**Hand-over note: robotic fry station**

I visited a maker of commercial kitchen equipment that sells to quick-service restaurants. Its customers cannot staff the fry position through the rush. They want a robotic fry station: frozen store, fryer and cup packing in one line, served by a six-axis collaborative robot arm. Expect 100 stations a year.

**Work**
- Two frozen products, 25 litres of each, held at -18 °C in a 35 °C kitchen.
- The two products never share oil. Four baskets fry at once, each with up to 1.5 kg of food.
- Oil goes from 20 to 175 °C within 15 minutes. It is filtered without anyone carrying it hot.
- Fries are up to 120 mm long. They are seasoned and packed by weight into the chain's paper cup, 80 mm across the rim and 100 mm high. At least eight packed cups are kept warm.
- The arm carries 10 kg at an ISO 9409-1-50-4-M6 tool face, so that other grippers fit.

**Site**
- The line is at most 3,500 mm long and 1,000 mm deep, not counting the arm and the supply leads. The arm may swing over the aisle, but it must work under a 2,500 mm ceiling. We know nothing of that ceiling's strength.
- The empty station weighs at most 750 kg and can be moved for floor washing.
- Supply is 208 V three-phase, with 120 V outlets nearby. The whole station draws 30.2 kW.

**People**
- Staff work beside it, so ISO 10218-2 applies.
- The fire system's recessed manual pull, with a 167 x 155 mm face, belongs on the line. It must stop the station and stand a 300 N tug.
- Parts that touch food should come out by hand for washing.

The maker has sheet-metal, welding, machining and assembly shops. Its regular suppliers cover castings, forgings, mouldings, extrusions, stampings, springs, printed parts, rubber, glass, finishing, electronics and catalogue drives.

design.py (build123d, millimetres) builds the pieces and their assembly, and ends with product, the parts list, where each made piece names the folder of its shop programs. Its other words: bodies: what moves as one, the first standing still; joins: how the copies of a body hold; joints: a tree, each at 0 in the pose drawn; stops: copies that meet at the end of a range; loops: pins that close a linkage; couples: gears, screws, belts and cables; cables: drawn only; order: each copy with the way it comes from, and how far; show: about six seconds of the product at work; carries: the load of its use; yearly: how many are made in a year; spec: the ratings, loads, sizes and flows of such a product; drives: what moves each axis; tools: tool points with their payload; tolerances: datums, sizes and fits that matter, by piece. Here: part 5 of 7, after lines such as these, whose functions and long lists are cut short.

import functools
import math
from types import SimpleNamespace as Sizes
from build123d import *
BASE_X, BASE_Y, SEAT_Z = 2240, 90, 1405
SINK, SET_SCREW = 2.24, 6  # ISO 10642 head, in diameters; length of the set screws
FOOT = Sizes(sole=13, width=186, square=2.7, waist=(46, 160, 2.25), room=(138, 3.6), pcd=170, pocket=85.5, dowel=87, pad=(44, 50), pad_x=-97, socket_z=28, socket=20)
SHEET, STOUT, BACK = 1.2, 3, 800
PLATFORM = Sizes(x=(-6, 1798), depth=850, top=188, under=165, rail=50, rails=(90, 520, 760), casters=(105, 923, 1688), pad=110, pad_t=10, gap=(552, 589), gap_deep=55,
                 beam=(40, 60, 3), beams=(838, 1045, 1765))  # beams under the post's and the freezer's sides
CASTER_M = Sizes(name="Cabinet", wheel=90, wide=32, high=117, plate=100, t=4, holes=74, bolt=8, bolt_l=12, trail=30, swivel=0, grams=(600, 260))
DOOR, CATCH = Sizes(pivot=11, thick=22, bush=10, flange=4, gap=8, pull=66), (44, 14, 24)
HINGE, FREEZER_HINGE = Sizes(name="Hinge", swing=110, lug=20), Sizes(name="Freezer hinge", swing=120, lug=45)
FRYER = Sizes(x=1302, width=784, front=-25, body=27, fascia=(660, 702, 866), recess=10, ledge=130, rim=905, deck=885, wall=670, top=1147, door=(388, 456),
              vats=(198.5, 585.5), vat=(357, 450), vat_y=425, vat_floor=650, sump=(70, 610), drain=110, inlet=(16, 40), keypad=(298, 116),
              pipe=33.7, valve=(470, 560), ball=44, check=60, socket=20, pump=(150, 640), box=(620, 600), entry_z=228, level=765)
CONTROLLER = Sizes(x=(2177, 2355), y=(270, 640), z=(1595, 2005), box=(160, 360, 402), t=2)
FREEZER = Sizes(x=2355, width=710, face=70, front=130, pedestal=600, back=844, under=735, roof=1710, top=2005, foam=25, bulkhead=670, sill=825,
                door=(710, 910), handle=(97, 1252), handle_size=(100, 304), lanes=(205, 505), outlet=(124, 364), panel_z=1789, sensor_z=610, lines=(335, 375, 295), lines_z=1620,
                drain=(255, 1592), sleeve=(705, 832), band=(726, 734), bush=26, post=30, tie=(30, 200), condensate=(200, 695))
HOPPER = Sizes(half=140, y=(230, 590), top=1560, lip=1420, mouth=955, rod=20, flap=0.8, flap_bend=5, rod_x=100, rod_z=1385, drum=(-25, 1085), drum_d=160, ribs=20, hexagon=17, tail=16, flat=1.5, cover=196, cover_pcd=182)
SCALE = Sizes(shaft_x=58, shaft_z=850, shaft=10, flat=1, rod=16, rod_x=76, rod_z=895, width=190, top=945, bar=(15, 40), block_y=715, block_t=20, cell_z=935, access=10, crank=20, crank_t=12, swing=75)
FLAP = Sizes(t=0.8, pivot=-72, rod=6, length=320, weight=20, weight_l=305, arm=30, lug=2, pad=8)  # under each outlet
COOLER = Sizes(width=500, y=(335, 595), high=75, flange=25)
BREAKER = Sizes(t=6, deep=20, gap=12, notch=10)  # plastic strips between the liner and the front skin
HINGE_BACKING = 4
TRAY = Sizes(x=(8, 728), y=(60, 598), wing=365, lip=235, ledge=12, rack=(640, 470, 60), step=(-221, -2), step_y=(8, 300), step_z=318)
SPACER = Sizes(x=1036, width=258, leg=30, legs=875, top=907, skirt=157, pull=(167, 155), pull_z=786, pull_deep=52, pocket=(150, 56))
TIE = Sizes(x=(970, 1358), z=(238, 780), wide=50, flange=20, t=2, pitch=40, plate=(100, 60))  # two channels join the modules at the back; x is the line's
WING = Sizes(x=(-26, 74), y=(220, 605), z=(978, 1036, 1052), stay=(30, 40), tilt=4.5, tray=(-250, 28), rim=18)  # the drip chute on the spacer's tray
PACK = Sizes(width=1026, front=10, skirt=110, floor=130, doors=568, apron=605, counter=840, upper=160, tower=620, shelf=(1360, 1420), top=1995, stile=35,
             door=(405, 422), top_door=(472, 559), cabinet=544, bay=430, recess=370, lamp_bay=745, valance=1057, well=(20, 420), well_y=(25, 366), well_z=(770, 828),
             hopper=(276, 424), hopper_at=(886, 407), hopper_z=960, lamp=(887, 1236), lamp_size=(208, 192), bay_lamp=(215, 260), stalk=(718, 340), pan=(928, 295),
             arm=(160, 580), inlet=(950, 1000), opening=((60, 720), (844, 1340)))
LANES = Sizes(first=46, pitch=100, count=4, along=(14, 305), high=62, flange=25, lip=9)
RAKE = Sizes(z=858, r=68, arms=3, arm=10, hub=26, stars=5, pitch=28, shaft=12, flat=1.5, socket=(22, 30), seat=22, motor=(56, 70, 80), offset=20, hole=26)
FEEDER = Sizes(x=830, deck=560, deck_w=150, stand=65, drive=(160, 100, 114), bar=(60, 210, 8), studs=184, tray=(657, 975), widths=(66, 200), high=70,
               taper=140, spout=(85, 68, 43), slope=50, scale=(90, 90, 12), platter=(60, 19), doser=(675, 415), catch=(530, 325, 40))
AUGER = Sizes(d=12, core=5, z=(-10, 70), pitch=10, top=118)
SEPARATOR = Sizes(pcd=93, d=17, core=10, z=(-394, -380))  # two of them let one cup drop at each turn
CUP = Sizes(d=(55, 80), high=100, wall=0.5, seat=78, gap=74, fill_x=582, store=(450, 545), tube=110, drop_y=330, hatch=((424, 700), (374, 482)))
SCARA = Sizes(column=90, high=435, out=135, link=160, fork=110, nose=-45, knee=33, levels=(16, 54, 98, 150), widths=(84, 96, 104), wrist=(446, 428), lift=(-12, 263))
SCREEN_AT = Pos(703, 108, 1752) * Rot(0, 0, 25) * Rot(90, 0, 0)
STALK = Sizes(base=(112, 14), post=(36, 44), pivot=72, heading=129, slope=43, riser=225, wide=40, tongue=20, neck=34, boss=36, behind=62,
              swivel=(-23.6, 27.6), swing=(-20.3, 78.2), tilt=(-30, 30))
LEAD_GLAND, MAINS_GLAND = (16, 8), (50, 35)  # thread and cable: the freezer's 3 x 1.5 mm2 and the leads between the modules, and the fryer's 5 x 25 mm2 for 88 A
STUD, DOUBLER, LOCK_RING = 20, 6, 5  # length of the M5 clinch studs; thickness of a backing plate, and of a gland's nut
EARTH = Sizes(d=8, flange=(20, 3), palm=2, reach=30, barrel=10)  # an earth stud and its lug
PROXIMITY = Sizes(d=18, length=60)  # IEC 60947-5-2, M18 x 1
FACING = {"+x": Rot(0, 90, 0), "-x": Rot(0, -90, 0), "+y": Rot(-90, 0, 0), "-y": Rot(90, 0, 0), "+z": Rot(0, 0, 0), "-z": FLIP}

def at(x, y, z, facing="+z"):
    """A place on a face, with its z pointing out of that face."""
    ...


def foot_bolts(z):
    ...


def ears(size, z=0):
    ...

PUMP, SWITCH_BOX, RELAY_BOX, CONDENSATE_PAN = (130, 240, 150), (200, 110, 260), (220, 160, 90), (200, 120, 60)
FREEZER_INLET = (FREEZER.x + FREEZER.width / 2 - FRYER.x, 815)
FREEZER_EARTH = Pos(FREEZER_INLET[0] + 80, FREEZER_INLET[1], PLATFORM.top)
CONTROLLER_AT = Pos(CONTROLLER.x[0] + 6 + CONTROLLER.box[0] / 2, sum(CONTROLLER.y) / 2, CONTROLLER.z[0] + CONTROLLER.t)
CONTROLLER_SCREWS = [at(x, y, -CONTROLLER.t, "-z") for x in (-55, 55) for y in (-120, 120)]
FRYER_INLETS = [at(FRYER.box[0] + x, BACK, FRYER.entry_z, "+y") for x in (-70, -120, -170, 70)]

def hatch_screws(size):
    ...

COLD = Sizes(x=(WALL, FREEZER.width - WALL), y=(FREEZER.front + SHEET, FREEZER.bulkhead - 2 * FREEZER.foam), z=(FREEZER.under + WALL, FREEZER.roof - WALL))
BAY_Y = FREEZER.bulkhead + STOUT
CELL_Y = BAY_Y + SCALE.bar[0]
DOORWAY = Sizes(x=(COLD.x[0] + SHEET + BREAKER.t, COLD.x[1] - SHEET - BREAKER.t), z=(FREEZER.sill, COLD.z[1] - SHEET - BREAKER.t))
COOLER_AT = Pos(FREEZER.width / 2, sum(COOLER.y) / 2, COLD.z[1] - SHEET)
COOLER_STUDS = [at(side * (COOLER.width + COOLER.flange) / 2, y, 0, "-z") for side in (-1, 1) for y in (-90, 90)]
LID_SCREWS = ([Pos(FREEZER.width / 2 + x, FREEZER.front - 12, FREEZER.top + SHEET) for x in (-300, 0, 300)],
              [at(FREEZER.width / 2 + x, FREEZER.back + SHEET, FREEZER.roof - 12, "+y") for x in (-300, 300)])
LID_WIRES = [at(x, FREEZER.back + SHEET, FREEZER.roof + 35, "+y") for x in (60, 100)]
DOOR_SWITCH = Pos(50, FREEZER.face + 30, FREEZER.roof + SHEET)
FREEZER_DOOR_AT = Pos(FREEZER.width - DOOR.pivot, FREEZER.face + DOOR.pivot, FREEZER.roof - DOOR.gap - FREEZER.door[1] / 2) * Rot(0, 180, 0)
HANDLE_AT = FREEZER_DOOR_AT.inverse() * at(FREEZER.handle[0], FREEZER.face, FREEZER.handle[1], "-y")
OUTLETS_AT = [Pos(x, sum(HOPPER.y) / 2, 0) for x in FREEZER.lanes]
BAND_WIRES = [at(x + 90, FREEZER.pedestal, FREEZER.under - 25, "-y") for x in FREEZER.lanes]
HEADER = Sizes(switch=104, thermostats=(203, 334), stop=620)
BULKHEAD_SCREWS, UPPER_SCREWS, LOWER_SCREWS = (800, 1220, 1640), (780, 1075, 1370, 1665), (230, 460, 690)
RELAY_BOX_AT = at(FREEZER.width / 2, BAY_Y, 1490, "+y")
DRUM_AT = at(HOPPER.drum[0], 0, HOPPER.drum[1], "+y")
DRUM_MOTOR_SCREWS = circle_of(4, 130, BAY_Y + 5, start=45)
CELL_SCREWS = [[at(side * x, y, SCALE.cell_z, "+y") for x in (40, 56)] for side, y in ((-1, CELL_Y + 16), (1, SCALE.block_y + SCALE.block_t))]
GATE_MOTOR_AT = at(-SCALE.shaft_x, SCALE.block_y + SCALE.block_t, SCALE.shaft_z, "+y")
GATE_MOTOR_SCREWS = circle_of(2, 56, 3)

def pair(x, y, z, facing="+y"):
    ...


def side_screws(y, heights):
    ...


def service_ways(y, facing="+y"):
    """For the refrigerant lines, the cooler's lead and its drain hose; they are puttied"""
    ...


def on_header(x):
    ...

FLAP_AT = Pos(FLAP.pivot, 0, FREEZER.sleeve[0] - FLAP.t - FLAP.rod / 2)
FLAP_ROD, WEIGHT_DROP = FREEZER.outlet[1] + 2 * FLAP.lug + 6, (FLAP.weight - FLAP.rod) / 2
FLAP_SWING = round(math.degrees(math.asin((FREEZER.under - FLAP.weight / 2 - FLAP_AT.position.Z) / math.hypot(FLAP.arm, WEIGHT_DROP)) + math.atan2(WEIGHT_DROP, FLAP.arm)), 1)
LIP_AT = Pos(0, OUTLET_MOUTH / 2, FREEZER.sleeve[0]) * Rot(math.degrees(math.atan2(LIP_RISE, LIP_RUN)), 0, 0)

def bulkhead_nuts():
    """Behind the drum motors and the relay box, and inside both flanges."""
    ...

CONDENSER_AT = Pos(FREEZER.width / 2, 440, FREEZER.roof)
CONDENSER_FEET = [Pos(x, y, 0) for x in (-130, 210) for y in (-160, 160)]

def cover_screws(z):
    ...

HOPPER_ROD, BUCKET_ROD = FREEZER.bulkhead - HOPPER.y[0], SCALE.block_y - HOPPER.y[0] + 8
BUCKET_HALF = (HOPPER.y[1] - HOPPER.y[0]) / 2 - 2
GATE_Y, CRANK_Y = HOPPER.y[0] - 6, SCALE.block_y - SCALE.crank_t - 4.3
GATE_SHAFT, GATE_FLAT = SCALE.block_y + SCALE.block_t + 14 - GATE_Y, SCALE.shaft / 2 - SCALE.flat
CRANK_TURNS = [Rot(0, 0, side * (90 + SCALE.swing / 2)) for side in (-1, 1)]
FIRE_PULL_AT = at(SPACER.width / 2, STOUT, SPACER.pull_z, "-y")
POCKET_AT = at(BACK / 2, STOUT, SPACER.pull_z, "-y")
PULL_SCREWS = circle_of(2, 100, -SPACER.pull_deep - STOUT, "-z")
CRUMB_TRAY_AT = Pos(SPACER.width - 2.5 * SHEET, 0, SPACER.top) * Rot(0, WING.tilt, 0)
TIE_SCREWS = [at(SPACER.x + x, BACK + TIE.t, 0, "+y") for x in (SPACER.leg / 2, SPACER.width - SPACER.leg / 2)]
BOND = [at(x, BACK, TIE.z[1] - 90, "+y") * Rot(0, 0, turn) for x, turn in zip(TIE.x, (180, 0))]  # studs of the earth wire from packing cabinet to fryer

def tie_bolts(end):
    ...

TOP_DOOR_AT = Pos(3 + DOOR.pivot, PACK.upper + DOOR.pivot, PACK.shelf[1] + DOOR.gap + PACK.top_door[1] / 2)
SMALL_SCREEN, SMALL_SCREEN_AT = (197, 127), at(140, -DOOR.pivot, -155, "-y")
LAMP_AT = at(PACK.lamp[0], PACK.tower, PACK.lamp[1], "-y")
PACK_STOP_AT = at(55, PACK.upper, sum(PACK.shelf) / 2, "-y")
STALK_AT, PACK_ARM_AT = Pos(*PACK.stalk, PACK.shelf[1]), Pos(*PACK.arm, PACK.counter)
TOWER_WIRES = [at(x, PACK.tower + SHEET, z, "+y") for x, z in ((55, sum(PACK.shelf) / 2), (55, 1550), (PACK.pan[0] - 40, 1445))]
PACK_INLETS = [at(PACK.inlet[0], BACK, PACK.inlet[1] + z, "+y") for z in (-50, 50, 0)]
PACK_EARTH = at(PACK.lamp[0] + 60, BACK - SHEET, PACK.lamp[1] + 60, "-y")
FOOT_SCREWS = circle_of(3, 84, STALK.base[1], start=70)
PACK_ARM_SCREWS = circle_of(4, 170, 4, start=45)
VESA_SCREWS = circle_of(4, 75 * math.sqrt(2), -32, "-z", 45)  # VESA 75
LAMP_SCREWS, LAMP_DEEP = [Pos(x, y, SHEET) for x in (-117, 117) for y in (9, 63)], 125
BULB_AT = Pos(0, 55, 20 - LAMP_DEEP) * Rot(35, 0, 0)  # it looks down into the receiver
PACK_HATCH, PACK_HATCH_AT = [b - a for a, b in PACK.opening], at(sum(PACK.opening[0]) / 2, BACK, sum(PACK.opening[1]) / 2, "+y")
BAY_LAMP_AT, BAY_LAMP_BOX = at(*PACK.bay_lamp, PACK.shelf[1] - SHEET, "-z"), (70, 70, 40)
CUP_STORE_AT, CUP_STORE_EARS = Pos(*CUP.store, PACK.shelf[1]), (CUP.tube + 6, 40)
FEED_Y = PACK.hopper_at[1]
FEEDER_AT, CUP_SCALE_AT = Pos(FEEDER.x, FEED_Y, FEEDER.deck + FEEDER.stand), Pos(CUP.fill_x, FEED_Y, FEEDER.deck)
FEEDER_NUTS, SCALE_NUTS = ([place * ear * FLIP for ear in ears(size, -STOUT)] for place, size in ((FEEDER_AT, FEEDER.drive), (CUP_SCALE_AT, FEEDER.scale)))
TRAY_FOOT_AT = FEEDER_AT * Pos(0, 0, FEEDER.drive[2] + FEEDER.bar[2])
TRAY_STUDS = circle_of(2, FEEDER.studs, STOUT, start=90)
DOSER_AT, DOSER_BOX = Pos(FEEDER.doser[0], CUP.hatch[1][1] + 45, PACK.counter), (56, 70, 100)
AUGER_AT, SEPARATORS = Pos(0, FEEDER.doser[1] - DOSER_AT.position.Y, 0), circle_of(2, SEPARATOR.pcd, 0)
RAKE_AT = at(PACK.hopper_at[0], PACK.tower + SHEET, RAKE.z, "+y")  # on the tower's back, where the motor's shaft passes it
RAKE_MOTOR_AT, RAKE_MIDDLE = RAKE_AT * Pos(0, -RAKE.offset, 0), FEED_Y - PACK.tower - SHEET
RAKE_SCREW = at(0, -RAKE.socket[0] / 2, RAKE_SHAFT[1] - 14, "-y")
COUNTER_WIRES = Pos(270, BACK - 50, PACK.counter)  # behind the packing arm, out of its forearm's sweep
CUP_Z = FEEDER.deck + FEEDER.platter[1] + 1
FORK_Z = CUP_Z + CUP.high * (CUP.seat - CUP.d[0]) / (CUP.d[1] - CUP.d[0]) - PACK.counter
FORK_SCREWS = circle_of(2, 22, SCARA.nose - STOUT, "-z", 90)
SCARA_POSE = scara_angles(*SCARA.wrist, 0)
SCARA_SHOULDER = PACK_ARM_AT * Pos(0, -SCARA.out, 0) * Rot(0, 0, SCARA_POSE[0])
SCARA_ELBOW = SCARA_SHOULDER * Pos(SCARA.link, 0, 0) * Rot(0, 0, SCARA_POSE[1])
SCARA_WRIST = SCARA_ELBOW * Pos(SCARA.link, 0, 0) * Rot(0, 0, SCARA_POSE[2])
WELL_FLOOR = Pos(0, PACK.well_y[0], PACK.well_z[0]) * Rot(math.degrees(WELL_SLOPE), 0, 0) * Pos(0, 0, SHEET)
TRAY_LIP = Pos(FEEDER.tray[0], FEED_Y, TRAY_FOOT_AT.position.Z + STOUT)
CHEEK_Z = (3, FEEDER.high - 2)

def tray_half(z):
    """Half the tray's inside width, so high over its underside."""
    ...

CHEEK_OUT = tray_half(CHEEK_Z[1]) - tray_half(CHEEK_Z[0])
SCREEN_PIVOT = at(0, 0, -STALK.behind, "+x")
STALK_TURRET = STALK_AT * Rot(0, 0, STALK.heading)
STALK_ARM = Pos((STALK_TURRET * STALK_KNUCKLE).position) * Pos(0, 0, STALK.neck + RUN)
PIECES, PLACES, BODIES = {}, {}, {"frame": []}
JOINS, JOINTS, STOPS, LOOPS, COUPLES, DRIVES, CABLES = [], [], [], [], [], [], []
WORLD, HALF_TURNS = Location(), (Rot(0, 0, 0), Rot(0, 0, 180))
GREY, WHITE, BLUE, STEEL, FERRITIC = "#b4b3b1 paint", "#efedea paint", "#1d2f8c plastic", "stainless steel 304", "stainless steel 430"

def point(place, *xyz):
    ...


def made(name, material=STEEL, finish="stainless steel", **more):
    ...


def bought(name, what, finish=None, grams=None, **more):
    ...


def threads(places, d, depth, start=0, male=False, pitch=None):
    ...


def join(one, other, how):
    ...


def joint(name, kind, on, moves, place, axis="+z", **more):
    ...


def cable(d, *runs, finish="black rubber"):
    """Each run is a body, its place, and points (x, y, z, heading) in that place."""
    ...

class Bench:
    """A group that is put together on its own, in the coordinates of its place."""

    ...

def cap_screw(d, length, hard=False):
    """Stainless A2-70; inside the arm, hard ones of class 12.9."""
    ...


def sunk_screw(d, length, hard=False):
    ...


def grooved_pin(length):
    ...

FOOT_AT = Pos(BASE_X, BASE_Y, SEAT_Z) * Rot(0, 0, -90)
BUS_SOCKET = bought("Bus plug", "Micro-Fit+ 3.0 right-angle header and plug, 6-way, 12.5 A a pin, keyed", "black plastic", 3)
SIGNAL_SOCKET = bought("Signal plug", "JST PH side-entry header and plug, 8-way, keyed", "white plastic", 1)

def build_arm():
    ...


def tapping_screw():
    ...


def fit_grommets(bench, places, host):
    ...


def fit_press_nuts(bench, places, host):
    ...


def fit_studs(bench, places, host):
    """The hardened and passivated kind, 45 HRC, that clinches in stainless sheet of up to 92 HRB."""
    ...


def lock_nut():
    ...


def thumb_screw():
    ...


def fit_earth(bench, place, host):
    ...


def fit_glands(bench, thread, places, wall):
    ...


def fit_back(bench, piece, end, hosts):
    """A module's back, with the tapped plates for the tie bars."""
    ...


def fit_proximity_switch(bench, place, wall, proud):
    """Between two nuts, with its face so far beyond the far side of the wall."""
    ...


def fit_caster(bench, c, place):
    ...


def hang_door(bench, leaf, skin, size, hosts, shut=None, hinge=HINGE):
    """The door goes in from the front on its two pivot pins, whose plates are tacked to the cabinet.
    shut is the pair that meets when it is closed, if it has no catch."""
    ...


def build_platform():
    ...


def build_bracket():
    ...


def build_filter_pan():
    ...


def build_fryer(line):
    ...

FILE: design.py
def build_lane(bench, k, x):
    """Weighing bucket with its linked doors, then hopper and drum."""
    s, h, lane = SCALE, HOPPER, Pos(x, 0, 0)
    middle, back = sum(h.y) / 2, s.block_y + s.block_t
    gates, link, drum = (f"left outlet door {k}", f"right outlet door {k}"), f"door link {k}", f"drum {k}"
    bucket = Bench(f"bucket {k}", place=bench.place * lane, travel=550)
    front = bucket.put(made("Bucket end"), place=Pos(0, h.y[0] - 2, 0))
    rods = [bucket.put(made("Bucket rod"), place=place, weld=front) for place in pair(s.rod_x, s.block_y - BUCKET_ROD, s.rod_z)]
    shafts, flats = [], [turn * HALF_TURNS[1] for turn in CRANK_TURNS]
    for body, side, place, flat in zip(gates, (-1, 1), pair(s.shaft_x, GATE_Y, s.shaft_z), flats):
        gate = Bench(body, body, bucket.place)
        shafts.append(gate.put(made("Gate shaft"), place=place * flat))
        gate.put(made("Outlet door"), "+x", Pos(side * s.shaft_x, middle, s.shaft_z) * Rot(0, 0, 90 + 90 * side), weld=shafts[-1])
        bucket.take(gate, "+y")
    rear = bucket.put("Bucket end", "+y", Pos(0, h.y[1], 0), weld=rods)
    for end, places in ((front, pair(s.shaft_x, h.y[0] - 2, s.shaft_z, "-y")), (rear, pair(s.shaft_x, h.y[1] + 2, s.shaft_z))):
        for bush in bucket.fasten(bought("Gate bush", "clip-in flanged plain bearing 10 x 12 for 2 mm sheet, food grade polymer", "white plastic", 0.5), places, travel=160):
            join(bush, end, "snap")
    face = COLD.y[1] - SHEET
    for piece, kind, places in (("Shaft wall bush", f"diaphragm for {s.shaft}", pair(s.shaft_x, face, s.shaft_z, "-y")),
                                ("Rod wall bush", f"diaphragm for {s.rod}", pair(s.rod_x, face, s.rod_z, "-y")),
                                ("Drum wall bush", f"wiper lip seal for {h.tail}", [at(h.drum[0], face, h.drum[1], "-y")])):
        for bush in bench.fasten(bought(piece, f"cold room wall grommet with {kind} mm, food grade silicone", "white rubber", 9, material="silicone"), [lane * p for p in places], travel=70):
            join(bush, "Bulkhead-1", "snap")
    bench.take(bucket, "-y")
    trough, halves = Bench(f"trough {k}", place=bucket.place * Pos(0, middle, 0)), [Rot(0, 0, turn) for turn in (0, 180)]
    first = trough.put(made("Bucket wall"), place=Pos(0, BUCKET_HALF, 0), rests=rods)
    walls = [trough.put(made("Bucket side"), place=half, weld=first) for half in halves]
    trough.put("Bucket wall", "+y", halves[1] * Pos(0, BUCKET_HALF, 0), weld=walls, rests=rods)
    bench.take(trough, travel=100)

    cranks = [lane * p * turn for p, turn in zip(pair(s.shaft_x, CRANK_Y, s.shaft_z), CRANK_TURNS)]
    for body, place in zip(gates, cranks):
        crank = Bench(f"{body} crank", body, bench.place * place, 30)
        crank.put(grooved_pin(16), "-z", Pos(s.crank, 0, 0), press=crank.put(made("Gate crank")))
        bench.take(crank)
        bench.fasten(bought("Set screw with thread lock", "ISO4026 M4x6", material=STEEL), [place * at(-GATE_FLAT - SET_SCREW, 0, s.crank_t / 2, "-x")], body, 8)
    pins = [place * Pos(s.crank, 0, s.crank_t + 0.6) for place in cranks]
    bench.put(made("Gate link", "brass C260", "brass"), place=Plane(pins[0].position, pins[1].position - pins[0].position, (0, 1, 0)).location, body=link)
    bench.put(bought("Load cell", "side-mount single point load cell, 20 kg", "aluminium", 130, threads=threads(CELL_SCREWS[1], 5, 12, s.block_t)), "+y", lane)
    bench.fasten(cap_screw(5, 30), [lane * p for p in CELL_SCREWS[0]])
    bench.put(made("Weigh block", "aluminium 6061-T6", "aluminium"), "+y", lane)
    bench.fasten(cap_screw(5, 30), [lane * p for p in CELL_SCREWS[1]])
    bench.fasten(cap_screw(6, 30), [lane * p for p in pair(s.rod_x, back, s.rod_z)])
    unit = "planetary gear motor 24 V 15 W, 3 N m, 30 rpm, with encoder and brake"
    case = bench.copy(bought("Gate motor", unit, "steel", 520), lane * GATE_MOTOR_AT)
    hub = bench.copy(bought("Gate motor hub", unit, "steel", 24), lane * GATE_MOTOR_AT * flats[0], gates[0])
    bench.step([case, hub], "+y")  # the hub slips over the shaft's flat, so the motor comes off with its two screws
    bench.fasten(cap_screw(4, 10), [lane * GATE_MOTOR_AT * p for p in GATE_MOTOR_SCREWS])
    axles = [bench.place * lane * p for p in pair(s.shaft_x, back - 10, s.shaft_z)]
    joint(gates[0], "hinge", "frame", gates[0], axles[0], range=[0, s.swing])
    joint(gates[1], "hinge", "frame", gates[1], axles[1])
    joint(link, "hinge", gates[0], link, bench.place * pins[0])
    LOOPS.append({"between": [link, gates[1]], "at": point(bench.place * pins[1]), "axis": [0, 1, 0]})
    DRIVES.append({"joint": gates[0], "by": [case, hub], "rated": 3, "peak": 6, "speed": 180, "brake": True})

    for place in pair(h.rod_x, h.y[0], h.rod_z):
        bench.put(made("Hopper rod"), "-z", lane * place)  # a bead of food grade silicone seals it to the liner
    bench.fasten(cap_screw(6, 30), [lane * p for p in pair(h.rod_x, CELL_Y, h.rod_z)])
    hopper = Bench(f"hopper {k}", place=bucket.place, travel=400)
    front = hopper.put(made("Hopper front"), place=Pos(0, h.y[0] - SHEET, 0))
    fit_studs(hopper, cover_screws(h.y[0] - SHEET), front)
    walls = [hopper.put(made(name), "+y", weld=front) for name in ("Hopper deflector", "Hopper shroud", "Hopper chute")]
    hopper.put(made("Hopper flap", "stainless spring steel 301", flexible=True), "+y", weld=walls[-1])
    hopper.put(made("Hopper back"), "+y", Pos(0, h.y[1], 0), weld=walls)
    bench.take(hopper, "-y")
    bench.fasten(thumb_screw(), [lane * p for p in pair(h.rod_x, h.y[0] - SHEET, h.rod_z, "-y")])  # the hopper slides off its rods by hand
    unit = "hollow shaft worm gear motor 24 V 30 W, 10 N m, 10 rpm, with encoder"
    case = bench.copy(bought("Drum motor", unit, "dark grey paint", 2400), lane * DRUM_AT)
    hub = bench.copy(bought("Drum motor hub", unit, "steel", 250), lane * DRUM_AT, drum)
    bench.step([case, hub], "+y")
    bench.fasten(cap_screw(5, 12), [lane * DRUM_AT * p for p in DRUM_MOTOR_SCREWS])
    bench.put(made("Drum shaft"), "-z", lane * DRUM_AT, drum)
    bench.put(made("Drum", "aluminium 6063-T6", "aluminium"), "-z", lane * DRUM_AT * Pos(0, 0, h.y[0] + 1), drum)
    bench.put(made("Drum cover", "acetal (POM)", "white plastic"), "-y", lane)
    bench.fasten(bought("Knurled nut", "DIN466 M5", material=STEEL), [lane * p for p in cover_screws(h.y[0] - SHEET - 8)])  # the drum comes out by hand for washing
    joint(drum, "hinge", "frame", drum, bench.place * lane * DRUM_AT * Pos(0, 0, BAY_Y + 30))
    DRIVES.append({"joint": drum, "by": [case, hub], "rated": 10, "peak": 20, "speed": 60})


def build_outlet(bench, k, place, belly):
    """The sleeve with its lips and flap, welded all round into the belly and dressed flush before the foam goes in."""
    outlet, halves = Bench(f"outlet {k}", place=bench.place * place, travel=140), []
    for turn in HALF_TURNS:
        halves.append(outlet.put(made("Outlet sleeve"), "-z", turn, weld=[*halves, belly]))
    for turn in HALF_TURNS:
        outlet.put(made("Outlet lip"), "+y", turn * LIP_AT, weld=halves)
    body, end = f"outlet flap {k}", FREEZER.outlet[1] / 2
    outlet.put(made("Flap lug"), "+y", FLAP_AT * Pos(0, end, 0), weld=halves[0])
    flap = Bench(body, body, outlet.place * FLAP_AT, 50)
    plate = flap.put(made("Outlet flap"))
    flap.put(made("Flap rod"), "+y", FACING["+y"], weld=plate)
    weight = flap.put(made("Flap weight"), "+y", at(-FLAP.arm, 0, -WEIGHT_DROP, "+y"), weld=plate)
    outlet.take(flap, "-y", 400)
    outlet.put("Flap lug", "-y", FLAP_AT * Pos(0, -end - FLAP.lug, 0), weld=halves[1])
    outlet.put(made("Flap pad", "foam", "white plastic"), place=FLAP_AT, body=body, glue=plate)  # closed-cell food grade polyethylene with a smooth skin
    joint(body, "hinge", "frame", body, flap.place * Pos(0, end + FLAP.lug / 2, 0), "+y", range=[0, FLAP_SWING], holds_by="load")
    STOPS.extend(({"joint": body, "at": 0, "between": [plate, halves[0]]}, {"joint": body, "at": FLAP_SWING, "between": [weight, belly]}))
    bench.take(outlet, "-z", 140)
    return halves[0]


def build_floor_foam(bench, belly):
    """Both boards with the outlets' throats; the strips are bedded in food grade sealant on the belly and under the liner's floor."""
    floor, boards = Bench("floor foam", place=bench.place, travel=80), [belly]
    for k in (0, 1):
        boards.append(floor.put(made("Floor insulation", "foam", "#e6d9a8 plastic"), place=Pos(0, 0, k * FREEZER.foam), glue=boards[-1]))
    for place in (outlet * turn for outlet in OUTLETS_AT for turn in HALF_TURNS):
        for piece in ("Throat side", "Throat end"):
            floor.put(made(piece, "ABS", "white plastic"), place=place, glue=[*boards, "Liner floor-1"])
    bench.take(floor, path=((0, 0, 50), (0, bench.travel, 0)))

def build_freezer():
    f, bench = FREEZER, Bench("freezer", place=Pos(FREEZER.x, 0, 0), travel=750)
    belly = bench.put(made("Freezer belly"), weld="Platform-1")
    front = bench.put(made("Freezer front", FERRITIC), weld=belly)  # ferritic, for the door's magnetic gasket
    fit_studs(bench, [CONDENSER_AT * p for p in CONDENSER_FEET], front)
    posts = [bench.put(made("Pedestal post"), "+y", Pos(x, f.pedestal + SHEET + f.post / 2, PLATFORM.top), weld=[belly, "Platform-1"])
             for x in (SHEET + f.post / 2, f.width / 2, f.width - SHEET - f.post / 2)]
    sides = [bench.put(made("Freezer side"), side, Pos(x, 0, 0), weld=[belly, front, post, "Platform-1"]) for x, side, post in ((0, "-x", posts[0]), (f.width - SHEET, "+x", posts[-1]))]
    header = bench.put(made("Freezer header"), "-y", weld=sides)
    half, backing = f.door[1] / 2, HINGE_BACKING
    bench.put(made("Hinge backing"), "+y", FREEZER_DOOR_AT * Pos(0, 0, -half - DOOR.gap - SHEET - backing), travel=100, weld=header)
    bracket = bench.put(made("Hinge bracket"), "-y", weld=front)
    bench.put(made("Controller holder"), "-x", bench.place.inverse(), weld=sides[0])
    sleeves = [build_outlet(bench, k, place, belly) for k, place in enumerate(OUTLETS_AT, 1)]
    build_floor_foam(bench, belly)
    strips = [bench.put(made(piece, "ABS", "black plastic"), "+y", Pos(x, 0, 0), glue=front)
              for piece, x in (("Sill breaker", 0), ("Side breaker", DOORWAY.x[0]), ("Side breaker", DOORWAY.x[1] + BREAKER.t), ("Top breaker", 0))]
    cold = Bench("liner", place=bench.place)
    roof = cold.put(made("Liner roof"), place=Pos(0, 0, COLD.z[1] - COLD.z[0] - SHEET), glue=strips[-1])
    fit_studs(cold, [COOLER_AT * p for p in COOLER_STUDS], roof)
    liner = cold.put(made("Liner"), "-z", weld=roof, glue=strips[1:3])
    floor = cold.put(made("Liner floor"), "-z", weld=liner, glue=[strips[0], "Floor insulation-2"])
    for place in OUTLETS_AT:  # welded all round, the collars keep melt and wash water from the outlets and the foam
        seams = [floor]
        for turn in HALF_TURNS:
            seams.append(cold.put(made("Outlet collar"), "-z", place * turn, weld=seams[:]))
    fit_grommets(cold, service_ways(COLD.y[1] - SHEET, "-y"), liner)
    bench.take(cold, "+y")
    rise = COLD.z[1] - f.under - SHEET
    for piece, layers, host in (("Side insulation", [Pos(SHEET + k * f.foam, 0, 0) for k in (0, 1)], sides[0]),
                                ("Side insulation", [Pos(COLD.x[1] + k * f.foam, 0, 0) for k in (1, 0)], sides[1]),
                                ("Roof insulation", [Pos(0, 0, rise + k * f.foam) for k in (0, 1)], roof),
                                ("Back insulation", [Pos(0, k * f.foam, 0) for k in (0, 1)], liner)):
        for place in layers:
            host = bench.put(made(piece, "foam", "#e6d9a8 plastic"), "+y", place, glue=host)
    fit_grommets(bench, BAND_WIRES, belly)
    for x, place, sleeve in zip(f.lanes, OUTLETS_AT, sleeves):
        band = bench.copy(bought("Outlet heater", "self-adhesive anti-sweat heater tape 24 V 12 W, self-limiting PTC, with thermal fuse", "aluminium", 25), place)
        bench.steps.append({"put": [band], "in_place": "wound"})
        join(band, sleeve, "glue")
        bench.put(bought("Basket sensor", "photoelectric sensor 24 V in a clip-in bezel", "stainless steel", 120), place=at(x, f.pedestal, f.sensor_z, "-y"), snap=belly)
    wall = Bench("bulkhead", place=bench.place)
    bulkhead = wall.put(made("Bulkhead"))
    for z in (SCALE.cell_z, HOPPER.rod_z):
        wall.put(made("Weigh bar"), "+y", Pos(0, 0, z - SCALE.cell_z), weld=bulkhead)
    fit_press_nuts(wall, bulkhead_nuts(), bulkhead)
    bench.take(wall, "+y")
    for grommet in bench.fasten(bought("Long grommet", "snap-in nylon grommet for a 20 mm hole in 3 mm plate", "black plastic", 2), service_ways(BAY_Y), travel=20):
        join(grommet, bulkhead, "snap")
    for places in side_screws(f.bulkhead + 18, BULKHEAD_SCREWS):
        bench.fasten(cap_screw(5, 12), places)
    cooler = bench.copy(bought("Evaporator", "low ceiling unit cooler 350 W with R290 expansion valve, crossflow fan 120 V 20 W, probe, defrost thermostat, and heated drain pan with outlet",
                               "stainless steel", 5000, material=STEEL), COOLER_AT)
    bench.thread(cooler, (0, 0, -STUD - 2), (0, -550, 0))
    bench.fasten(lock_nut(), [COOLER_AT * p * Pos(0, 0, 2) for p in COOLER_STUDS])
    for k, x in enumerate(f.lanes, 1):
        build_lane(bench, k, x)
    place = Pos(*f.condensate, PLATFORM.top)
    bench.put(bought("Condensate pan", "electric condensate evaporator, 1 litre, 120 V 100 W, self-limiting PTC element with thermal fuse", "stainless steel", 700), "+y", place)
    bench.fasten(cap_screw(5, 12), [place * p for p in ears(CONDENSATE_PAN, 3)])
    bench.put(bought("Relay box", "enclosure with 15 A breaker, 24 V 240 W supply, stop and door relays, weighing controller and four motor drivers", "light grey paint", 2200), place=RELAY_BOX_AT)
    bench.fasten(cap_screw(5, 12), [RELAY_BOX_AT * p for p in ears(RELAY_BOX, 3)])
    bench.put(bought("Condensing unit", "condensing unit R290, 120 V 370 W, with filter drier and high-pressure switch, on a base plate", "black paint", 19000), place=CONDENSER_AT)
    bench.fasten(lock_nut(), [CONDENSER_AT * p * Pos(0, 0, 12) for p in CONDENSER_FEET])
    for piece, screws in (("Upper rear panel", UPPER_SCREWS), ("Lower rear panel", LOWER_SCREWS)):
        bench.put(made(piece), "+y")
        for places in side_screws(f.back - 14, screws):
            bench.fasten(tapping_screw(), places)
    bench.put(bought("Mains switch", "lit rocker switch 250 V 16 A, clip-in", "#178a4a plastic", 15), place=on_header(HEADER.switch), snap=header)
    for x in HEADER.thermostats:
        bench.put(bought("Temperature controller", "temperature controller 120 V for a 71 x 29 cut-out", "black plastic", 150), place=on_header(x), snap=header)
    stop = [bench.copy(bought(piece, "emergency stop button 22 mm, two NC contacts, with yellow ring", finish, 25), on_header(HEADER.stop))
            for piece, finish in (("Stop collar", "yellow plastic"), ("Stop button", "red plastic"))]
    bench.step(stop, "-y")
    join(stop[0], header, "snap")  # held by its own ring nut
    fit_proximity_switch(bench, DOOR_SWITCH, SHEET, LOCK_RING + 1)
    fit_grommets(bench, LID_WIRES, bench.put(made("Freezer lid")))
    for places in LID_SCREWS:
        bench.fasten(tapping_screw(), places)

    leaf = Bench("freezer door", "freezer door", bench.place * FREEZER_DOOR_AT, 100)
    host = skin = leaf.put(made("Freezer door"))
    for z in (SHEET - half, half - SHEET - backing):
        leaf.put("Hinge backing", "+y", Pos(0, 0, z), weld=skin)
    handle = [leaf.copy(bought(piece, "clip-in recessed door pull 100 x 304", finish, 190), HANDLE_AT)
              for piece, finish in (("Recessed handle", "black plastic"), ("Handle back", "stainless steel"))]
    leaf.step(handle, "-y")
    join(handle[0], skin, "snap")
    for k in (0, 1):
        host = leaf.put(made("Door insulation", "foam", "#e6d9a8 plastic"), "+y", Pos(0, k * f.foam, 0), glue=host)
    leaf.put(made("Handle insulation", "foam", "#e6d9a8 plastic"), "-z", HANDLE_AT, glue=handle[0])
    host = leaf.put(made("Door liner"), "+y", glue=host)
    seal = leaf.put(bought("Door gasket", "magnetic door gasket, PVC, welded frame", "dark grey rubber", 420), "+y", glue=host)
    hang_door(bench, leaf, skin, f.door, (bracket, header), [seal, front], FREEZER_HINGE)
    return bench


def build_spacer():
    s, bench = SPACER, Bench("spacer", place=Pos(SPACER.x, 0, 0))
    near, right, far = s.leg / 2, s.width - s.leg / 2, BACK - s.leg / 2
    top = bench.put(made("Spacer top"))
    legs = [bench.put(made("Spacer leg"), "-z", Pos(x, y, 0), weld=top) for x, y in ((near, near), (right, near), (right, far), (near, far))]
    corners = (("Spacer front", 0, 0), ("Spacer side", s.width, 0), ("Spacer back", s.width, BACK), ("Spacer side", 0, BACK))
    panels = [bench.put(made(piece), "-y", Pos(x, y, 0) * Rot(0, 0, 90 * k), weld=[legs[k], legs[(k + 1) % 4]]) for k, (piece, x, y) in enumerate(corners)]
    for k in (1, 3):
        bench.put(bought("Pocket pull", "clip-in pocket pull 150 x 56", "black plastic", 45), place=Pos(*corners[k][1:], 0) * Rot(0, 0, 90 * k) * POCKET_AT, snap=panels[k])
    bench.put(made("Pull bracket"), "-z", travel=900, weld=panels[0])
    unit = "recessed manual pull station of the fire system, with two NC contacts"
    cup = bench.copy(bought("Fire pull cup", unit, "stainless steel", 350, threads=threads(PULL_SCREWS, 5, 9.4, STOUT)), FIRE_PULL_AT)
    bench.step([cup, bench.copy(bought("Fire pull", unit, "#b01820 paint", 350), FIRE_PULL_AT)], "-y")
    join(cup, panels[0], "snap")
    bench.fasten(cap_screw(5, 12), [FIRE_PULL_AT * p for p in PULL_SCREWS])
    wing = bench.put(made("Receiver wing"), weld=bench.put(made("Wing stay"), weld=top))
    for y, side in ((WING.y[0], "-y"), (WING.y[1] - SHEET, "+y")):
        bench.put(made("Wing cheek"), side, Pos(0, y, 0), weld=wing)
    bench.put(made("Crumb tray"), "+x", CRUMB_TRAY_AT, travel=320, weld="Wing stay-1")
    return bench


def drive_round(name, case, output, place, torque, speed):
    """A small motor that turns its output round and round."""
    joint(name, "hinge", "frame", name, place)
    DRIVES.append({"joint": name, "by": [case, output], "rated": torque, "peak": torque, "speed": speed})


def fit_rake(bench):
    """The motor goes in through the rear hatch. Its current is limited to 15 N at the stars' tips, which pass 23 from the funnel's lip, and it backs off when it stalls."""
    k, unit, motor, path = RAKE, "spur gear motor 24 V 5 W, 1 N m, 15 rpm, with sealed socket shaft", Bench("rake motor"), ((0, 40, 0), (0, 0, 60), (-260, 0, 0), (0, 300, 0))
    case = motor.copy(bought("Rake motor", unit, "steel", 480), RAKE_MOTOR_AT)
    hub = motor.copy(bought("Rake motor hub", unit, "stainless steel", 110, threads=threads([RAKE_SCREW], 4, (k.socket[0] - k.shaft) / 2)), RAKE_AT, "rake")
    motor.step([case, hub])
    bench.take(motor, path=path)
    for ear in ears(k.motor, 3):
        bench.thread(bench.copy(lock_nut(), RAKE_MOTOR_AT * ear), *path)
    rake = Bench("rake", "rake", RAKE_AT)
    shaft = rake.put(made("Rake shaft"), place=Rot(0, 0, -90))
    for n in range(k.stars):
        rake.put(made("Rake star"), "-z", Pos(0, 0, RAKE_MIDDLE + k.pitch * ((k.stars - 1) / 2 - n)), weld=shaft)
    bench.take(rake, path=((0, -k.seat - 4, 0), (0, 0, 200), (0, -600, 0)))
    bench.fasten("Set screw with thread lock", [RAKE_AT * RAKE_SCREW * Pos(0, 0, SET_SCREW - k.flat - (k.socket[0] - k.shaft) / 2)], "rake", 120)
    drive_round("rake", case, hub, RAKE_AT * Pos(0, 0, 10), 1, 90)


def build_feeder(bench, walls):
    """Scale and drive go in through the doors. Tray and funnel come out by hand for washing."""
    way_out = lambda aside: ((0, 0, 14), (0, aside, 0), (0, 0, -400), (0, -BACK, 0))
    studs = [Pos(0, 0, FEEDER.drive[2] + FEEDER.bar[2] + 10) * stud for stud in TRAY_STUDS]
    for piece, place, size in ((bought("Cup scale", "platform load cell 3 kg, stainless, 24 V, with amplifier", "stainless steel", 350), CUP_SCALE_AT, FEEDER.scale),
                               (bought("Feeder drive", "linear vibratory feeder drive 24 V 20 W on rubber feet, with controller, for 4 kg", "stainless steel", 3500,
                                       threads=threads(studs, 5, 13, male=True)), FEEDER_AT, FEEDER.drive)):
        bench.thread(bench.copy(piece, place), *way_out(-200))
        for ear in ears(size, 3):
            bench.thread(bench.copy(cap_screw(5, 12), place * ear), *way_out(-200))
    chute = Bench("feeder tray")
    tray = chute.put(made("Feeder tray"))
    chute.put(made("Feeder tray end"), "+x", weld=tray)
    splay = math.degrees(math.atan2(CHEEK_OUT, FEEDER.taper))
    cheeks = [chute.put(made("Feeder cheek"), place=TRAY_LIP * Pos(0, side * tray_half(CHEEK_Z[0]), 0) * Rot(0, 0, side * splay) * Pos(0, inward, 0), weld=tray)
              for side, inward in ((-1, 0), (1, -SHEET))]
    chute.put(made("Feeder spout"), "-x", TRAY_LIP * Rot(0, -FEEDER.slope, 0), weld=[tray, *cheeks])
    chute.put(made("Feeder tray foot"), "-z", TRAY_FOOT_AT, weld=tray)
    bench.take(chute, path=way_out(220))
    for stud, aside in zip(TRAY_STUDS, (80, -80)):
        bench.thread(bench.copy("Knurled nut", TRAY_FOOT_AT * stud), *way_out(aside))
    fit_rake(bench)
    funnel, place = Bench("funnel"), Pos(*PACK.hopper_at, 0)
    rim = funnel.put(made("Receiver rim"), place=place, rests=walls)
    sides = [funnel.put(made("Receiver floor"), place=place * Rot(0, 0, turn), weld=rim) for turn in (0, 180)]
    for turn in (-90, 90):
        funnel.put(made("Receiver end"), place=place * Rot(0, 0, turn), weld=[rim, *sides])
    bench.take(funnel, travel=160)


def build_packing_arm(bench):
    """It takes a cup from the dispenser, holds it on the scale under the tray's lip, and sets it in a lane, where it pushes the earlier ones on."""
    s, arm = SCARA, Bench("packing arm")
    unit = "desktop SCARA for cartons, four servo motors, 24 V 60 W, with its own controller"
    links = (("Packing arm base", "frame", PACK_ARM_AT, 4000), ("Packing carriage", "packing lift", PACK_ARM_AT, 1200), ("Packing arm", "packing shoulder", SCARA_SHOULDER, 900),
             ("Packing forearm", "packing elbow", SCARA_ELBOW, 700), ("Packing spindle", "packing wrist", SCARA_WRIST, 200))
    copies = [arm.copy(bought(piece, unit, "white paint", grams), place, body) for piece, body, place, grams in links]
    PIECES["Packing spindle"].update(finish="stainless steel", threads=threads(FORK_SCREWS, 4, 9, STOUT))
    arm.step(copies)
    joint("packing lift", "slide", "frame", "packing lift", PACK_ARM_AT * Pos(0, -25, s.levels[2] + 25), range=list(s.lift))
    DRIVES.append({"joint": "packing lift", "by": copies[:2], "rated": 100, "peak": 150, "speed": 250, "brake": True})
    for k, (limits, torque) in enumerate((((-130, 30), 6), ((0, 155), 3), ((-270, 90), 0.8))):
        (_, on, _, _), (_, body, place, _) = links[k + 1:k + 3]
        joint(body, "hinge", on, body, place * Pos(0, 0, s.levels[2 - k] + 10), range=[round(v - SCARA_POSE[k]) for v in limits])
        DRIVES.append({"joint": body, "by": copies[k + 1:k + 3], "rated": torque, "peak": 2 * torque, "speed": 300})
    bench.take(arm, path=((0, 0, 15 - s.nose), (0, 520, 0)))
    bench.fasten(cap_screw(5, 12), [PACK_ARM_AT * screw for screw in PACK_ARM_SCREWS])
    for piece, place in ((made("Cup fork"), WORLD), *((cap_screw(4, 10), screw) for screw in FORK_SCREWS)):  # from below, through the doors
        bench.thread(bench.copy(piece, SCARA_WRIST * place, body), (0, 0, -14), (0, -200, 0), (0, 0, -300), (0, -BACK, 0))
    bench.put(bought("Cup", "paper fry cup, 12 oz", "white paper", 9, prop=True), place=SCARA_WRIST * Pos(s.fork, 0, CUP_Z - PACK.counter), body="cup", travel=285)
    joint("cup", "slide", body, "cup", SCARA_WRIST * Pos(s.fork, 0, FORK_Z), range=[0, CUP.high], comes_out=True, lifts_off=True)


def fit_bay_units(bench):
    """Doser, cup dispenser and the bay's lamp, each on two studs."""
    doser, unit = Bench("doser", place=DOSER_AT), "auger doser for salt and seasoning with jar: gear motor 24 V 5 W, 0.3 N m, 60 rpm"
    parts = [doser.copy(bought("Seasoning doser", unit, "white plastic", 575)), doser.copy(bought("Doser auger", unit, "stainless steel", 25), AUGER_AT, "auger")]
    doser.step(parts)
    drive_round("auger", *parts, DOSER_AT * AUGER_AT * Pos(0, 0, AUGER.top - 6), 0.3, 360)
    store, unit = Bench("cup store", place=CUP_STORE_AT), "cup dispenser for 80 mm cups with drop sensor: two separators, each on a gear motor 24 V 3 W, 0.2 N m, 60 rpm"
    tube = store.copy(bought("Cup dispenser", unit, "white plastic", 1490))
    wheels = [store.copy(bought("Cup separator", unit, "white plastic", 5), place, f"cup separator {k}") for k, place in enumerate(SEPARATORS, 1)]
    store.step([tube, *wheels])
    for k, (wheel, place) in enumerate(zip(wheels, SEPARATORS), 1):
        drive_round(f"cup separator {k}", tube, wheel, CUP_STORE_AT * place * Pos(0, 0, SEPARATOR.z[1] + 6), 0.2, 360)
    for group, place, size, path in ((doser, DOSER_AT, DOSER_BOX, ((0, 0, 110), (-40, 0, 0), (0, 460, 0))), (store, CUP_STORE_AT, CUP_STORE_EARS, ((0, 0, 425), (0, -500, 0))),
                                     (None, BAY_LAMP_AT, BAY_LAMP_BOX, ((0, 0, -22), (0, 90, 0), (85, 0, 0), (0, 0, -70), (0, 560, 0)))):
        if group:
            bench.take(group, path=path)
        else:
            bench.thread(bench.copy(bought("Bay lamp", "pendant heat lamp 120 V 250 W with shatterproof bulb", "stainless steel", 600), place), *path)
        for ear in ears(size, 3):
            bench.thread(bench.copy(lock_nut(), place * ear), *path)


def fit_order_screen(bench, cabinet, tower):
    """The arm swings on two upright friction pivots until it meets the cabinet, and the screen tilts on a third. The riser's two bolts lock its height."""
    unit, k = "jointed monitor arm, VESA 75, with three torque hinges of 4 N m", STALK
    parts = (("Stalk base", "frame", STALK_AT, 330), ("Stalk riser", "screen swivel", STALK_TURRET, 610), ("Stalk arm", "screen swing", STALK_ARM, 330),
             ("Stalk head", "screen tilt", SCREEN_AT, 130))
    base, riser, arm, head = copies = [bench.copy(bought(piece, unit, "#8d9094 paint", grams), place, body) for piece, body, place, grams in parts]
    bench.step(copies)
    for screw in FOOT_SCREWS:
        bench.thread(bench.copy(sunk_screw(5, 20), STALK_AT * screw), (0, 0, 22), point(screw, 0, 0, -k.base[1]))
    screen = bench.put(bought("Order screen", "touchscreen computer 10 inch, 24 V 15 W", "black plastic", 1100, threads=threads(VESA_SCREWS, 4, 8, 4)), place=SCREEN_AT, body="screen tilt")
    bench.fasten(cap_screw(4, 10), [SCREEN_AT * s for s in VESA_SCREWS], "screen tilt", 12)
    for name, on, place, limits, friction, ends in (("screen swivel", "frame", STALK_TURRET * Pos(0, 0, k.post[1] - 10), k.swivel, [base, riser], ([screen, cabinet], [riser, cabinet])),
                                                 ("screen swing", "screen swivel", STALK_ARM * Pos(0, 0, 10), k.swing, [riser, arm], ([arm, cabinet], [screen, tower])),
                                                 ("screen tilt", "screen swing", SCREEN_AT * SCREEN_PIVOT, k.tilt, [arm, head], ([head, arm], [head, arm]))):
        joint(name, "hinge", on, name, place, range=list(limits), holds_by=friction)
        STOPS.extend({"joint": name, "at": end, "between": meet} for end, meet in zip(limits, ends))


def build_packing_cabinet():
    p, bench = PACK, Bench("packing cabinet", travel=600)
    floor = bench.put(made("Packing floor"))
    casters = [Pos(x, y, CASTER_M.high) for x in (85, p.width - 85) for y in (85, BACK - 75)]
    for place in casters:
        bench.put("Caster pad", "-z", place, weld=floor)
    left = bench.put(made("Packing left side"), "-x", weld=floor)
    right = bench.put(made("Packing right side"), "+x", Pos(p.width - SHEET, 0, 0), weld=floor)
    front = bench.put(made("Packing front"), "-y", weld=[floor, left, right])
    rail = bench.put(made("Door rail"), "-x", at(SHEET, p.front + SHEET + SPACER.leg / 2, p.doors + SPACER.leg / 2, "+x"), travel=1500, weld=[front, left, right])
    deck, stand = Bench("feeder deck"), Bench("feeder stand")
    beam = deck.put(made("Feeder deck"), weld=[left, right])
    fit_press_nuts(deck, SCALE_NUTS, beam)
    fit_press_nuts(stand, FEEDER_NUTS, stand.put(made("Feeder stand"), weld=beam))
    deck.take(stand)
    bench.take(deck, "+y")
    top = Bench("counter")
    counter = top.put(made("Counter"), weld=[left, right])
    fit_studs(top, [DOSER_AT * ear for ear in ears(DOSER_BOX)], counter)
    top.put(made("Counter doubler"), "-z", PACK_ARM_AT, weld=counter)
    well = top.put(made("Holding well"), "-z", weld=counter)
    for x in (p.well[0] - SHEET, p.well[1]):
        top.put(made("Well end"), "-z", Pos(x, 0, 0), weld=well)
    for k in range(LANES.count):
        top.put(made("Lane divider"), place=Pos(LANES.first + k * LANES.pitch, 0, 0) * WELL_FLOOR, travel=20, weld=well)
    hopper = Pos(*p.hopper_at, 0)
    walls = [top.put(made(piece), place=hopper * Rot(0, 0, turn), weld=counter) for piece, turn in (("Receiver wall", 0), ("Receiver rear wall", 180))]
    bench.take(top, "-y", 850)
    panel = Bench("tower")
    tower = panel.put(made("Tower front"), weld=[left, right, counter])
    fit_studs(panel, [RAKE_MOTOR_AT * ear for ear in ears(RAKE.motor)], tower)
    bench.take(panel, travel=1200)
    wall = bench.put(made("Bay wall"), travel=1200, weld=[counter, tower])
    bench.put(made("Valance"), "-y", weld=[left, wall])
    ledge = Bench("shelf")
    shelf = ledge.put(made("Shelf"), weld=[left, tower])
    fit_studs(ledge, [place * ear for place, size in ((CUP_STORE_AT, CUP_STORE_EARS), (BAY_LAMP_AT, BAY_LAMP_BOX)) for ear in ears(size)], shelf)
    ledge.put(made("Shelf doubler"), "-z", STALK_AT, weld=shelf)
    holder = ledge.put(made("Pan holder"), place=Pos(*p.pan, p.shelf[1]), weld=shelf)
    bench.take(ledge, "-y")
    cabinet = bench.put(made("Upper cabinet"), weld=[left, shelf])
    back = fit_back(bench, "Packing back", 0, [left, right, floor, counter])
    fit_grommets(bench, TOWER_WIRES, tower)
    fit_grommets(bench, [COUNTER_WIRES], counter)
    fit_earth(bench, PACK_EARTH, back)
    fit_glands(bench, LEAD_GLAND[0], PACK_INLETS, SHEET)
    fit_earth(bench, BOND[0], back)
    for place in casters:
        fit_caster(bench, CASTER_M, place)
    build_feeder(bench, walls)
    build_packing_arm(bench)
    bench.put(bought("Catch pan", "gastronorm pan GN 1/1, 40 deep", "stainless steel", 1200, material=STEEL), "-y", Pos(FEEDER.tray[0], FEED_Y, p.floor), travel=BACK, rests=floor)
    fit_bay_units(bench)
    bench.put(made("Packing cover"), place=PACK_HATCH_AT)
    bench.fasten(tapping_screw(), [PACK_HATCH_AT * screw for screw in hatch_screws(PACK_HATCH)])
    lamp = [bench.copy(bought(piece, "recessed heat lamp 120 V 250 W", finish, grams), place)
            for piece, finish, grams, place in (("Heat lamp", "stainless steel", 700, LAMP_AT), ("Lamp bulb", "#fff1c8 plastic", 140, LAMP_AT * BULB_AT))]
    bench.step(lamp, "-y")
    bench.fasten(tapping_screw(), [LAMP_AT * screw for screw in LAMP_SCREWS])
    fit_order_screen(bench, cabinet, tower)
    tub = bench.put(bought("Seasoning pan", "gastronorm pan GN 1/6, amber polysulfone", "#b98a4a plastic", 200), place=Pos(*p.pan, p.shelf[1] + SHEET), rests=holder)  # the stock for the doser
    bench.put(made("Seasoning funnel"), place=Pos(*p.pan, p.shelf[1] + SHEET + 85), travel=80, rests=tub)

    (width, high), inset = p.door, p.stile + 5 + DOOR.pivot
    for name, x, turn in (("left", inset, 0), ("right", p.width - inset, 180)):
        leaf = Bench(f"{name} cabinet door", f"{name} cabinet door", Pos(x, p.front + DOOR.pivot, p.floor + DOOR.gap + high / 2) * Rot(0, turn, 0))
        skin = leaf.put(made("Cabinet door"))
        leaf.put(made("Cabinet door pull"), "+x", Pos(width - DOOR.pivot, 0, 0), weld=skin)
        hang_door(bench, leaf, skin, p.door, (floor, rail) if turn else (rail, floor))
    leaf = Bench("upper door", "upper door", TOP_DOOR_AT)
    skin = leaf.put(made("Upper door"))
    leaf.put(made("Upper door pull"), "+x", Pos(p.top_door[0] - DOOR.pivot, 0, 0), weld=skin)
    leaf.put(bought("Small screen", "touch panel 7 inch, 24 V 8 W, clip-in", "black plastic", 550), place=SMALL_SCREEN_AT, snap=skin)
    hang_door(bench, leaf, skin, p.top_door, (cabinet, shelf))
    bench.put(bought("Cabinet stop button", "emergency stop button 22 mm, two NC contacts", "red plastic", 45), place=PACK_STOP_AT, snap=shelf)  # held by its own ring nut
    return bench


def mount_arm(line):
    """The arm comes from the bench on its foot. J1 is jogged aside, inside its zone, for the driver to reach each of the two front screws."""
    line.take(build_arm(), travel=900)
    for place in (FOOT_AT * p for p in foot_bolts(FOOT.sole)):
        line.thread(line.copy(cap_screw(8, 25), place), (0, 0, 28), (0, math.copysign(90, place.position.Y - BASE_Y), 0), (-300, 0, 0))


MAINS_PLUGS = [Pos(x, PLATFORM.depth + 90, 0) for x in (FREEZER.x + FREEZER.width / 2, CONTROLLER_AT.position.X + 55)]


def build_line():
    line, beside = Bench("line", travel=900), Pos(FREEZER.x, 0, 0)
    line.take(build_platform())
    line.take(build_bracket())
    line.take(build_freezer(), travel=1300)
    line.put(made("Post tie"), "-y", weld=["Bracket side-2", "Freezer side-1"])
    line.put(made("Step cover"), "-y", beside, weld="Platform-1")
    build_fryer(line)
    drip = Bench("drip tray", place=beside)
    tray = drip.put(made("Drip tray"), rests="Platform-1")
    for x, side in ((TRAY.x[0], "-x"), (TRAY.x[1] - SHEET, "+x")):
        drip.put(made("Drip tray wing"), side, Pos(x, 0, 0), weld=tray)
    line.take(drip, "-y")
    line.put(made("Drip trough"), "-y", beside, weld="Fryer side-2")
    line.put(bought("Wire rack", "footed wire grate 640 x 470", "stainless steel", 1600), place=beside * Pos(sum(TRAY.x) / 2, 355, PLATFORM.top + SHEET), travel=200, rests=tray)
    line.take(build_filter_pan(), "-y")
    line.put(bought("Control box", "robot control box, 110 to 220 V in, 48 V 25 A out, with fuse, brake chopper and two-channel stop circuit", "#e4e0d6 paint", 12000,
                    threads=threads(CONTROLLER_SCREWS, 5, 12, CONTROLLER.t)), "-y", CONTROLLER_AT)
    line.fasten(cap_screw(5, 12), [CONTROLLER_AT * p for p in CONTROLLER_SCREWS])
    mount_arm(line)
    line.take(build_spacer(), "-x")
    line.take(build_packing_cabinet(), "-x")
    for z in TIE.z:
        line.put(made("Tie bar"), "+y", Pos(0, 0, z))
        line.fasten(tapping_screw(), [Pos(0, 0, z) * p for p in TIE_SCREWS])
    line.fasten(cap_screw(6, 16), [p * Pos(0, 0, TIE.t) for end in (0, 1) for p in tie_bolts(end)])
    line.fasten(bought("Mains plug", "NEMA 5-15P plug, moulded on its three-core cord", "black plastic", 40), MAINS_PLUGS)
    return line


ORDER = build_line().steps


# ---------------------------------------------------------------- the station's wiring and hoses
def lead(d, place, *points, finish="black rubber"):
    cable(d, ("frame", place, *points), finish=finish)

LUG_MOUTH = (-EARTH.reach, 0, EARTH.flange[1] + EARTH.barrel / 2)


def earth(stud, *start, d=4):
    """A protective conductor, ending in the lug on its own stud."""
    cable(d, ("frame", WORLD, *start), ("frame", stud, (*LUG_MOUTH, "+x")), finish="green rubber")


def out_of_gland(inlet):
    return [(*point(inlet, 0, 0, z), "+y") for z in (-14, 22)]


def wire_control_box():
    x, y, z = point(CONTROLLER_AT, 0, CONTROLLER.box[1] / 2, 0)
    plug = point(FOOT_AT, FOOT.pad_x - 45, 0, FOOT.socket_z)
    behind = FREEZER.back + 40
    lead(12, WORLD, (x, y, z + 50, "+y"), (x, y + 100, z - 60, "-z"), (x, y - 30, SEAT_Z + 12, "-y"), (*plug, "-y"))
    lead(8, WORLD, (*point(MAINS_PLUGS[1], 0, 0, 13), "-y"), (x + 55, behind - 15, 90, "+z"), (x + 55, behind - 15, z - 100, "+z"), (x + 55, y, z + 50, "-y"))  # mains, with earth
    lead(6, WORLD, (x + 40, y, z + 170, "+y"), (x + 40, behind + 15, 1400, "-z"), (x + 40, behind + 15, 640, "-z"), *into_contactor_box(FRYER_INLETS[3]))  # stop circuit and bus
    stop, way_out = FREEZER.x + HEADER.stop, Pos(FREEZER.x, 0, 0) * LID_WIRES[1]
    lead(5, WORLD, (stop, FREEZER.face + 45, FREEZER.panel_z, "+y"), (stop + 10, FREEZER.bulkhead, FREEZER.panel_z, "+y"), (stop - 120, FREEZER.back - 35, FREEZER.panel_z, "-x"),
         (*point(way_out, 40, 0, -36), "-x"), (*point(way_out, 0, 0, -6), "+y"), (*point(way_out, 0, 0, 6), "+y"), (FREEZER.x, behind + 35, FREEZER.panel_z, "-x"),
         (x + 30, y + 120, FREEZER.panel_z, "-y"), (x + 30, y, FREEZER.panel_z, "-y"))
    sx, sy, sz = point(PACK_STOP_AT, 0, 0, -45)
    lead(5, WORLD, (sx, sy, sz, "+y"), (sx, PACK.tower + 30, sz, "+y"), (500, BACK - 60, 1100, "+x"), *out_of_gland(PACK_INLETS[2]),
         (PACK.inlet[0] - 20, behind, 900, "-z"), (1100, behind, 720, "+x"), (2050, behind, 720, "+x"),
         (x + 15, behind, 1400, "+z"), (x + 15, y, z + 120, "-y"))


def wire_freezer():
    f, place = FREEZER, Pos(FREEZER.x, 0, 0)
    middle, _, z = point(RELAY_BOX_AT)
    y, low, high = BAY_Y + 70, z - RELAY_BOX[1] / 2, z + RELAY_BOX[1] / 2
    for side, x, way_in in zip((-1, 1), f.lanes, BAND_WIRES):
        drum, gate = x + HOPPER.drum[0], x - SCALE.shaft_x
        end = SCALE.block_y + SCALE.block_t + 75
        lead(5, place, (middle + side * 50, y, low, "-z"), (middle + side * 55, y + 45, 1200, "-z"), (drum, BAY_Y + 70, HOPPER.drum[1] + 20, "-y"))
        lead(5, place, (middle + side * 35, y, low, "-z"), (middle + side * 35, end, 1020, "-z"), (gate, end, SCALE.shaft_z + 21, "-z"))
        lead(4, place, (middle + side * 20, y, low, "-z"), (middle + side * 30, y, 1030, "-z"), (x - 45, CELL_Y + 9, SCALE.cell_z + 15, "-z"))
        lead(4, place, (middle + side * 6, y, low, "-z"), (middle + side * 6, y, f.under, "-z"), (x, f.pedestal + 25, f.sensor_z, "-y"))
        lead(3, place, (middle + side * 13, y, low, "-z"), (middle + side * 13, y, f.under + 15, "-z"), (*point(way_in, 0, 0, -40), "-y"), (*point(way_in, 0, 0, 6), "-y"),
             (x + f.outlet[0] / 2 + 1.5, f.pedestal - 45, sum(f.band) / 2, "-x"), finish="white rubber")  # the outlet's heater
    for k, (x, deep) in enumerate(((HEADER.switch, 25), *((x, 60) for x in HEADER.thermostats))):
        lead(6, place, (middle - 90 + 15 * k, y, high, "+z"), (110 + 15 * k, y + 20, f.roof, "+z"), (50 + 15 * k, 620, f.panel_z, "-y"), (50 + 15 * k, 270, f.panel_z, "-y"),
             (x, f.face + deep, f.panel_z, "-y"))
    lead(8, place, (middle + 70, y, high, "+z"), (middle + 110, y + 20, f.roof, "+z"), (middle + 110, 535, f.roof + 70, "-y"))
    way_out, box_x = LID_WIRES[0], CONTROLLER_AT.position.X - f.x
    lead(8, place, (middle + 95, y, high, "+z"), (middle + 30, y + 50, f.roof - 20, "-x"), (*point(way_out, 50, 15, -52), "-x"), (*point(way_out, 0, 0, -6), "+y"),
         (*point(way_out, 0, 0, 6), "+y"), (0, f.back + 50, 1810, "-x"), (box_x, f.back - 80, 1900, "-y"), (box_x, CONTROLLER.y[1] - 5, 1900, "-y"))  # stop circuit and bus
    sx, sy, sz = point(DOOR_SWITCH, 0, 0, PROXIMITY.length - SHEET - LOCK_RING - 1)
    lead(4, place, (middle - 102, y, high, "+z"), (90, y + 20, f.roof, "+z"), (30, 620, f.panel_z + 20, "-y"), (30, 200, f.panel_z + 20, "-y"), (sx, sy, sz, "-z"))  # door switch
    lead(6, place, (middle - 35, y, high, "+z"), (f.lines[2], BAY_Y + 10, f.lines_z, "-y"), (f.lines[2], COOLER.y[1], f.lines_z, "-y"))  # the evaporator's fan, probe and heaters
    (left, right), skin, notch, ceiling = (38, f.width - 38), COLD.y[0] + 1, DOORWAY.x[0], DOORWAY.z[1] + BREAKER.t / 2
    lead(2, place, (120, COOLER.y[0], ceiling - 5, "-y"), (notch + 3, skin + 40, ceiling, "-y"), (notch + 3, skin + 7, ceiling, "-y"), (notch - 6, skin, ceiling + 7, "-x"),
         (left, skin, ceiling - 12, "-z"), (left, skin, COLD.z[0] + 16, "-z"), (left + 20, skin, COLD.z[0] - 3, "+x"), (right - 20, skin, COLD.z[0] - 3, "+x"),
         (right, skin, COLD.z[0] + 16, "+z"), (right, skin, ceiling + 6, "+z"), (right - 20, skin, ceiling + 26, "-x"), (notch + 27, skin, ceiling + 26, "-x"),
         (notch + 7, skin, ceiling + 7, "-z"), (notch + 7, skin + 7, ceiling, "+y"), (notch + 7, skin + 40, ceiling, "+y"), (130, COOLER.y[0], ceiling - 5, "+y"),
         finish="white rubber")  # frame heater wire, 120 V 25 W, behind the gasket's seat
    (dx, dz), (px, py) = f.drain, f.condensate
    lead(12, place, (dx, COOLER.y[1], dz, "+y"), (dx, BAY_Y + 6, dz, "+y"), (dx - 60, BAY_Y + 50, dz - 10, "-x"), (50, BAY_Y + 90, dz - 200, "-z"),
         (50, BAY_Y + 90, f.under, "-z"), (px - 60, py, PLATFORM.top + 14, "-z"), finish="white rubber")  # defrost water hose
    lead(6, place, (middle - 65, y + 12, low, "-z"), (middle - 90, f.back - 25, 1250, "-z"), (middle - 90, f.back - 25, 330, "-z"), (px + 65, py + CONDENSATE_PAN[1] / 2, PLATFORM.top + 8, "-y"))
    inlet = FRYER.x + FREEZER_INLET[0], FREEZER_INLET[1]
    lead(LEAD_GLAND[1], WORLD, (*point(MAINS_PLUGS[0], 0, 0, 13), "-y"), (*inlet, 130, "+z"), (*inlet, low - 130, "+z"), (f.x + middle, y + 12, low, "+z"))  # mains, with earth
    earth(Pos(FRYER.x, 0, 0) * FREEZER_EARTH, (inlet[0] + 12, y + 12, low, "-z"), (inlet[0] + 12, inlet[1], low - 130, "-z"), (inlet[0] + 12, inlet[1], PLATFORM.top + 60, "-z"))
    for x, d, target in zip(f.lines, (6, 10), ((middle - 200, 605, f.roof + 100, "-y"), (middle + 110, 535, f.roof + 130, "-y"))):
        lead(d, place, (x, COOLER.y[1], f.lines_z, "+y"), (x, BAY_Y + 20, f.lines_z, "+y"), (x, y + 10, f.roof, "+z"), target, finish="copper")  # refrigerant


def into_contactor_box(inlet, outside=22):
    (x, _, z), middle = point(Pos(FRYER.x, 0, 0) * inlet), FRYER.x + FRYER.box[0]
    return (x, BACK + outside, z, "-y"), (x, BACK - 14, z, "-y"), ((x + middle) / 2, FRYER.box[1] + SWITCH_BOX[1] / 2, z, "-y")
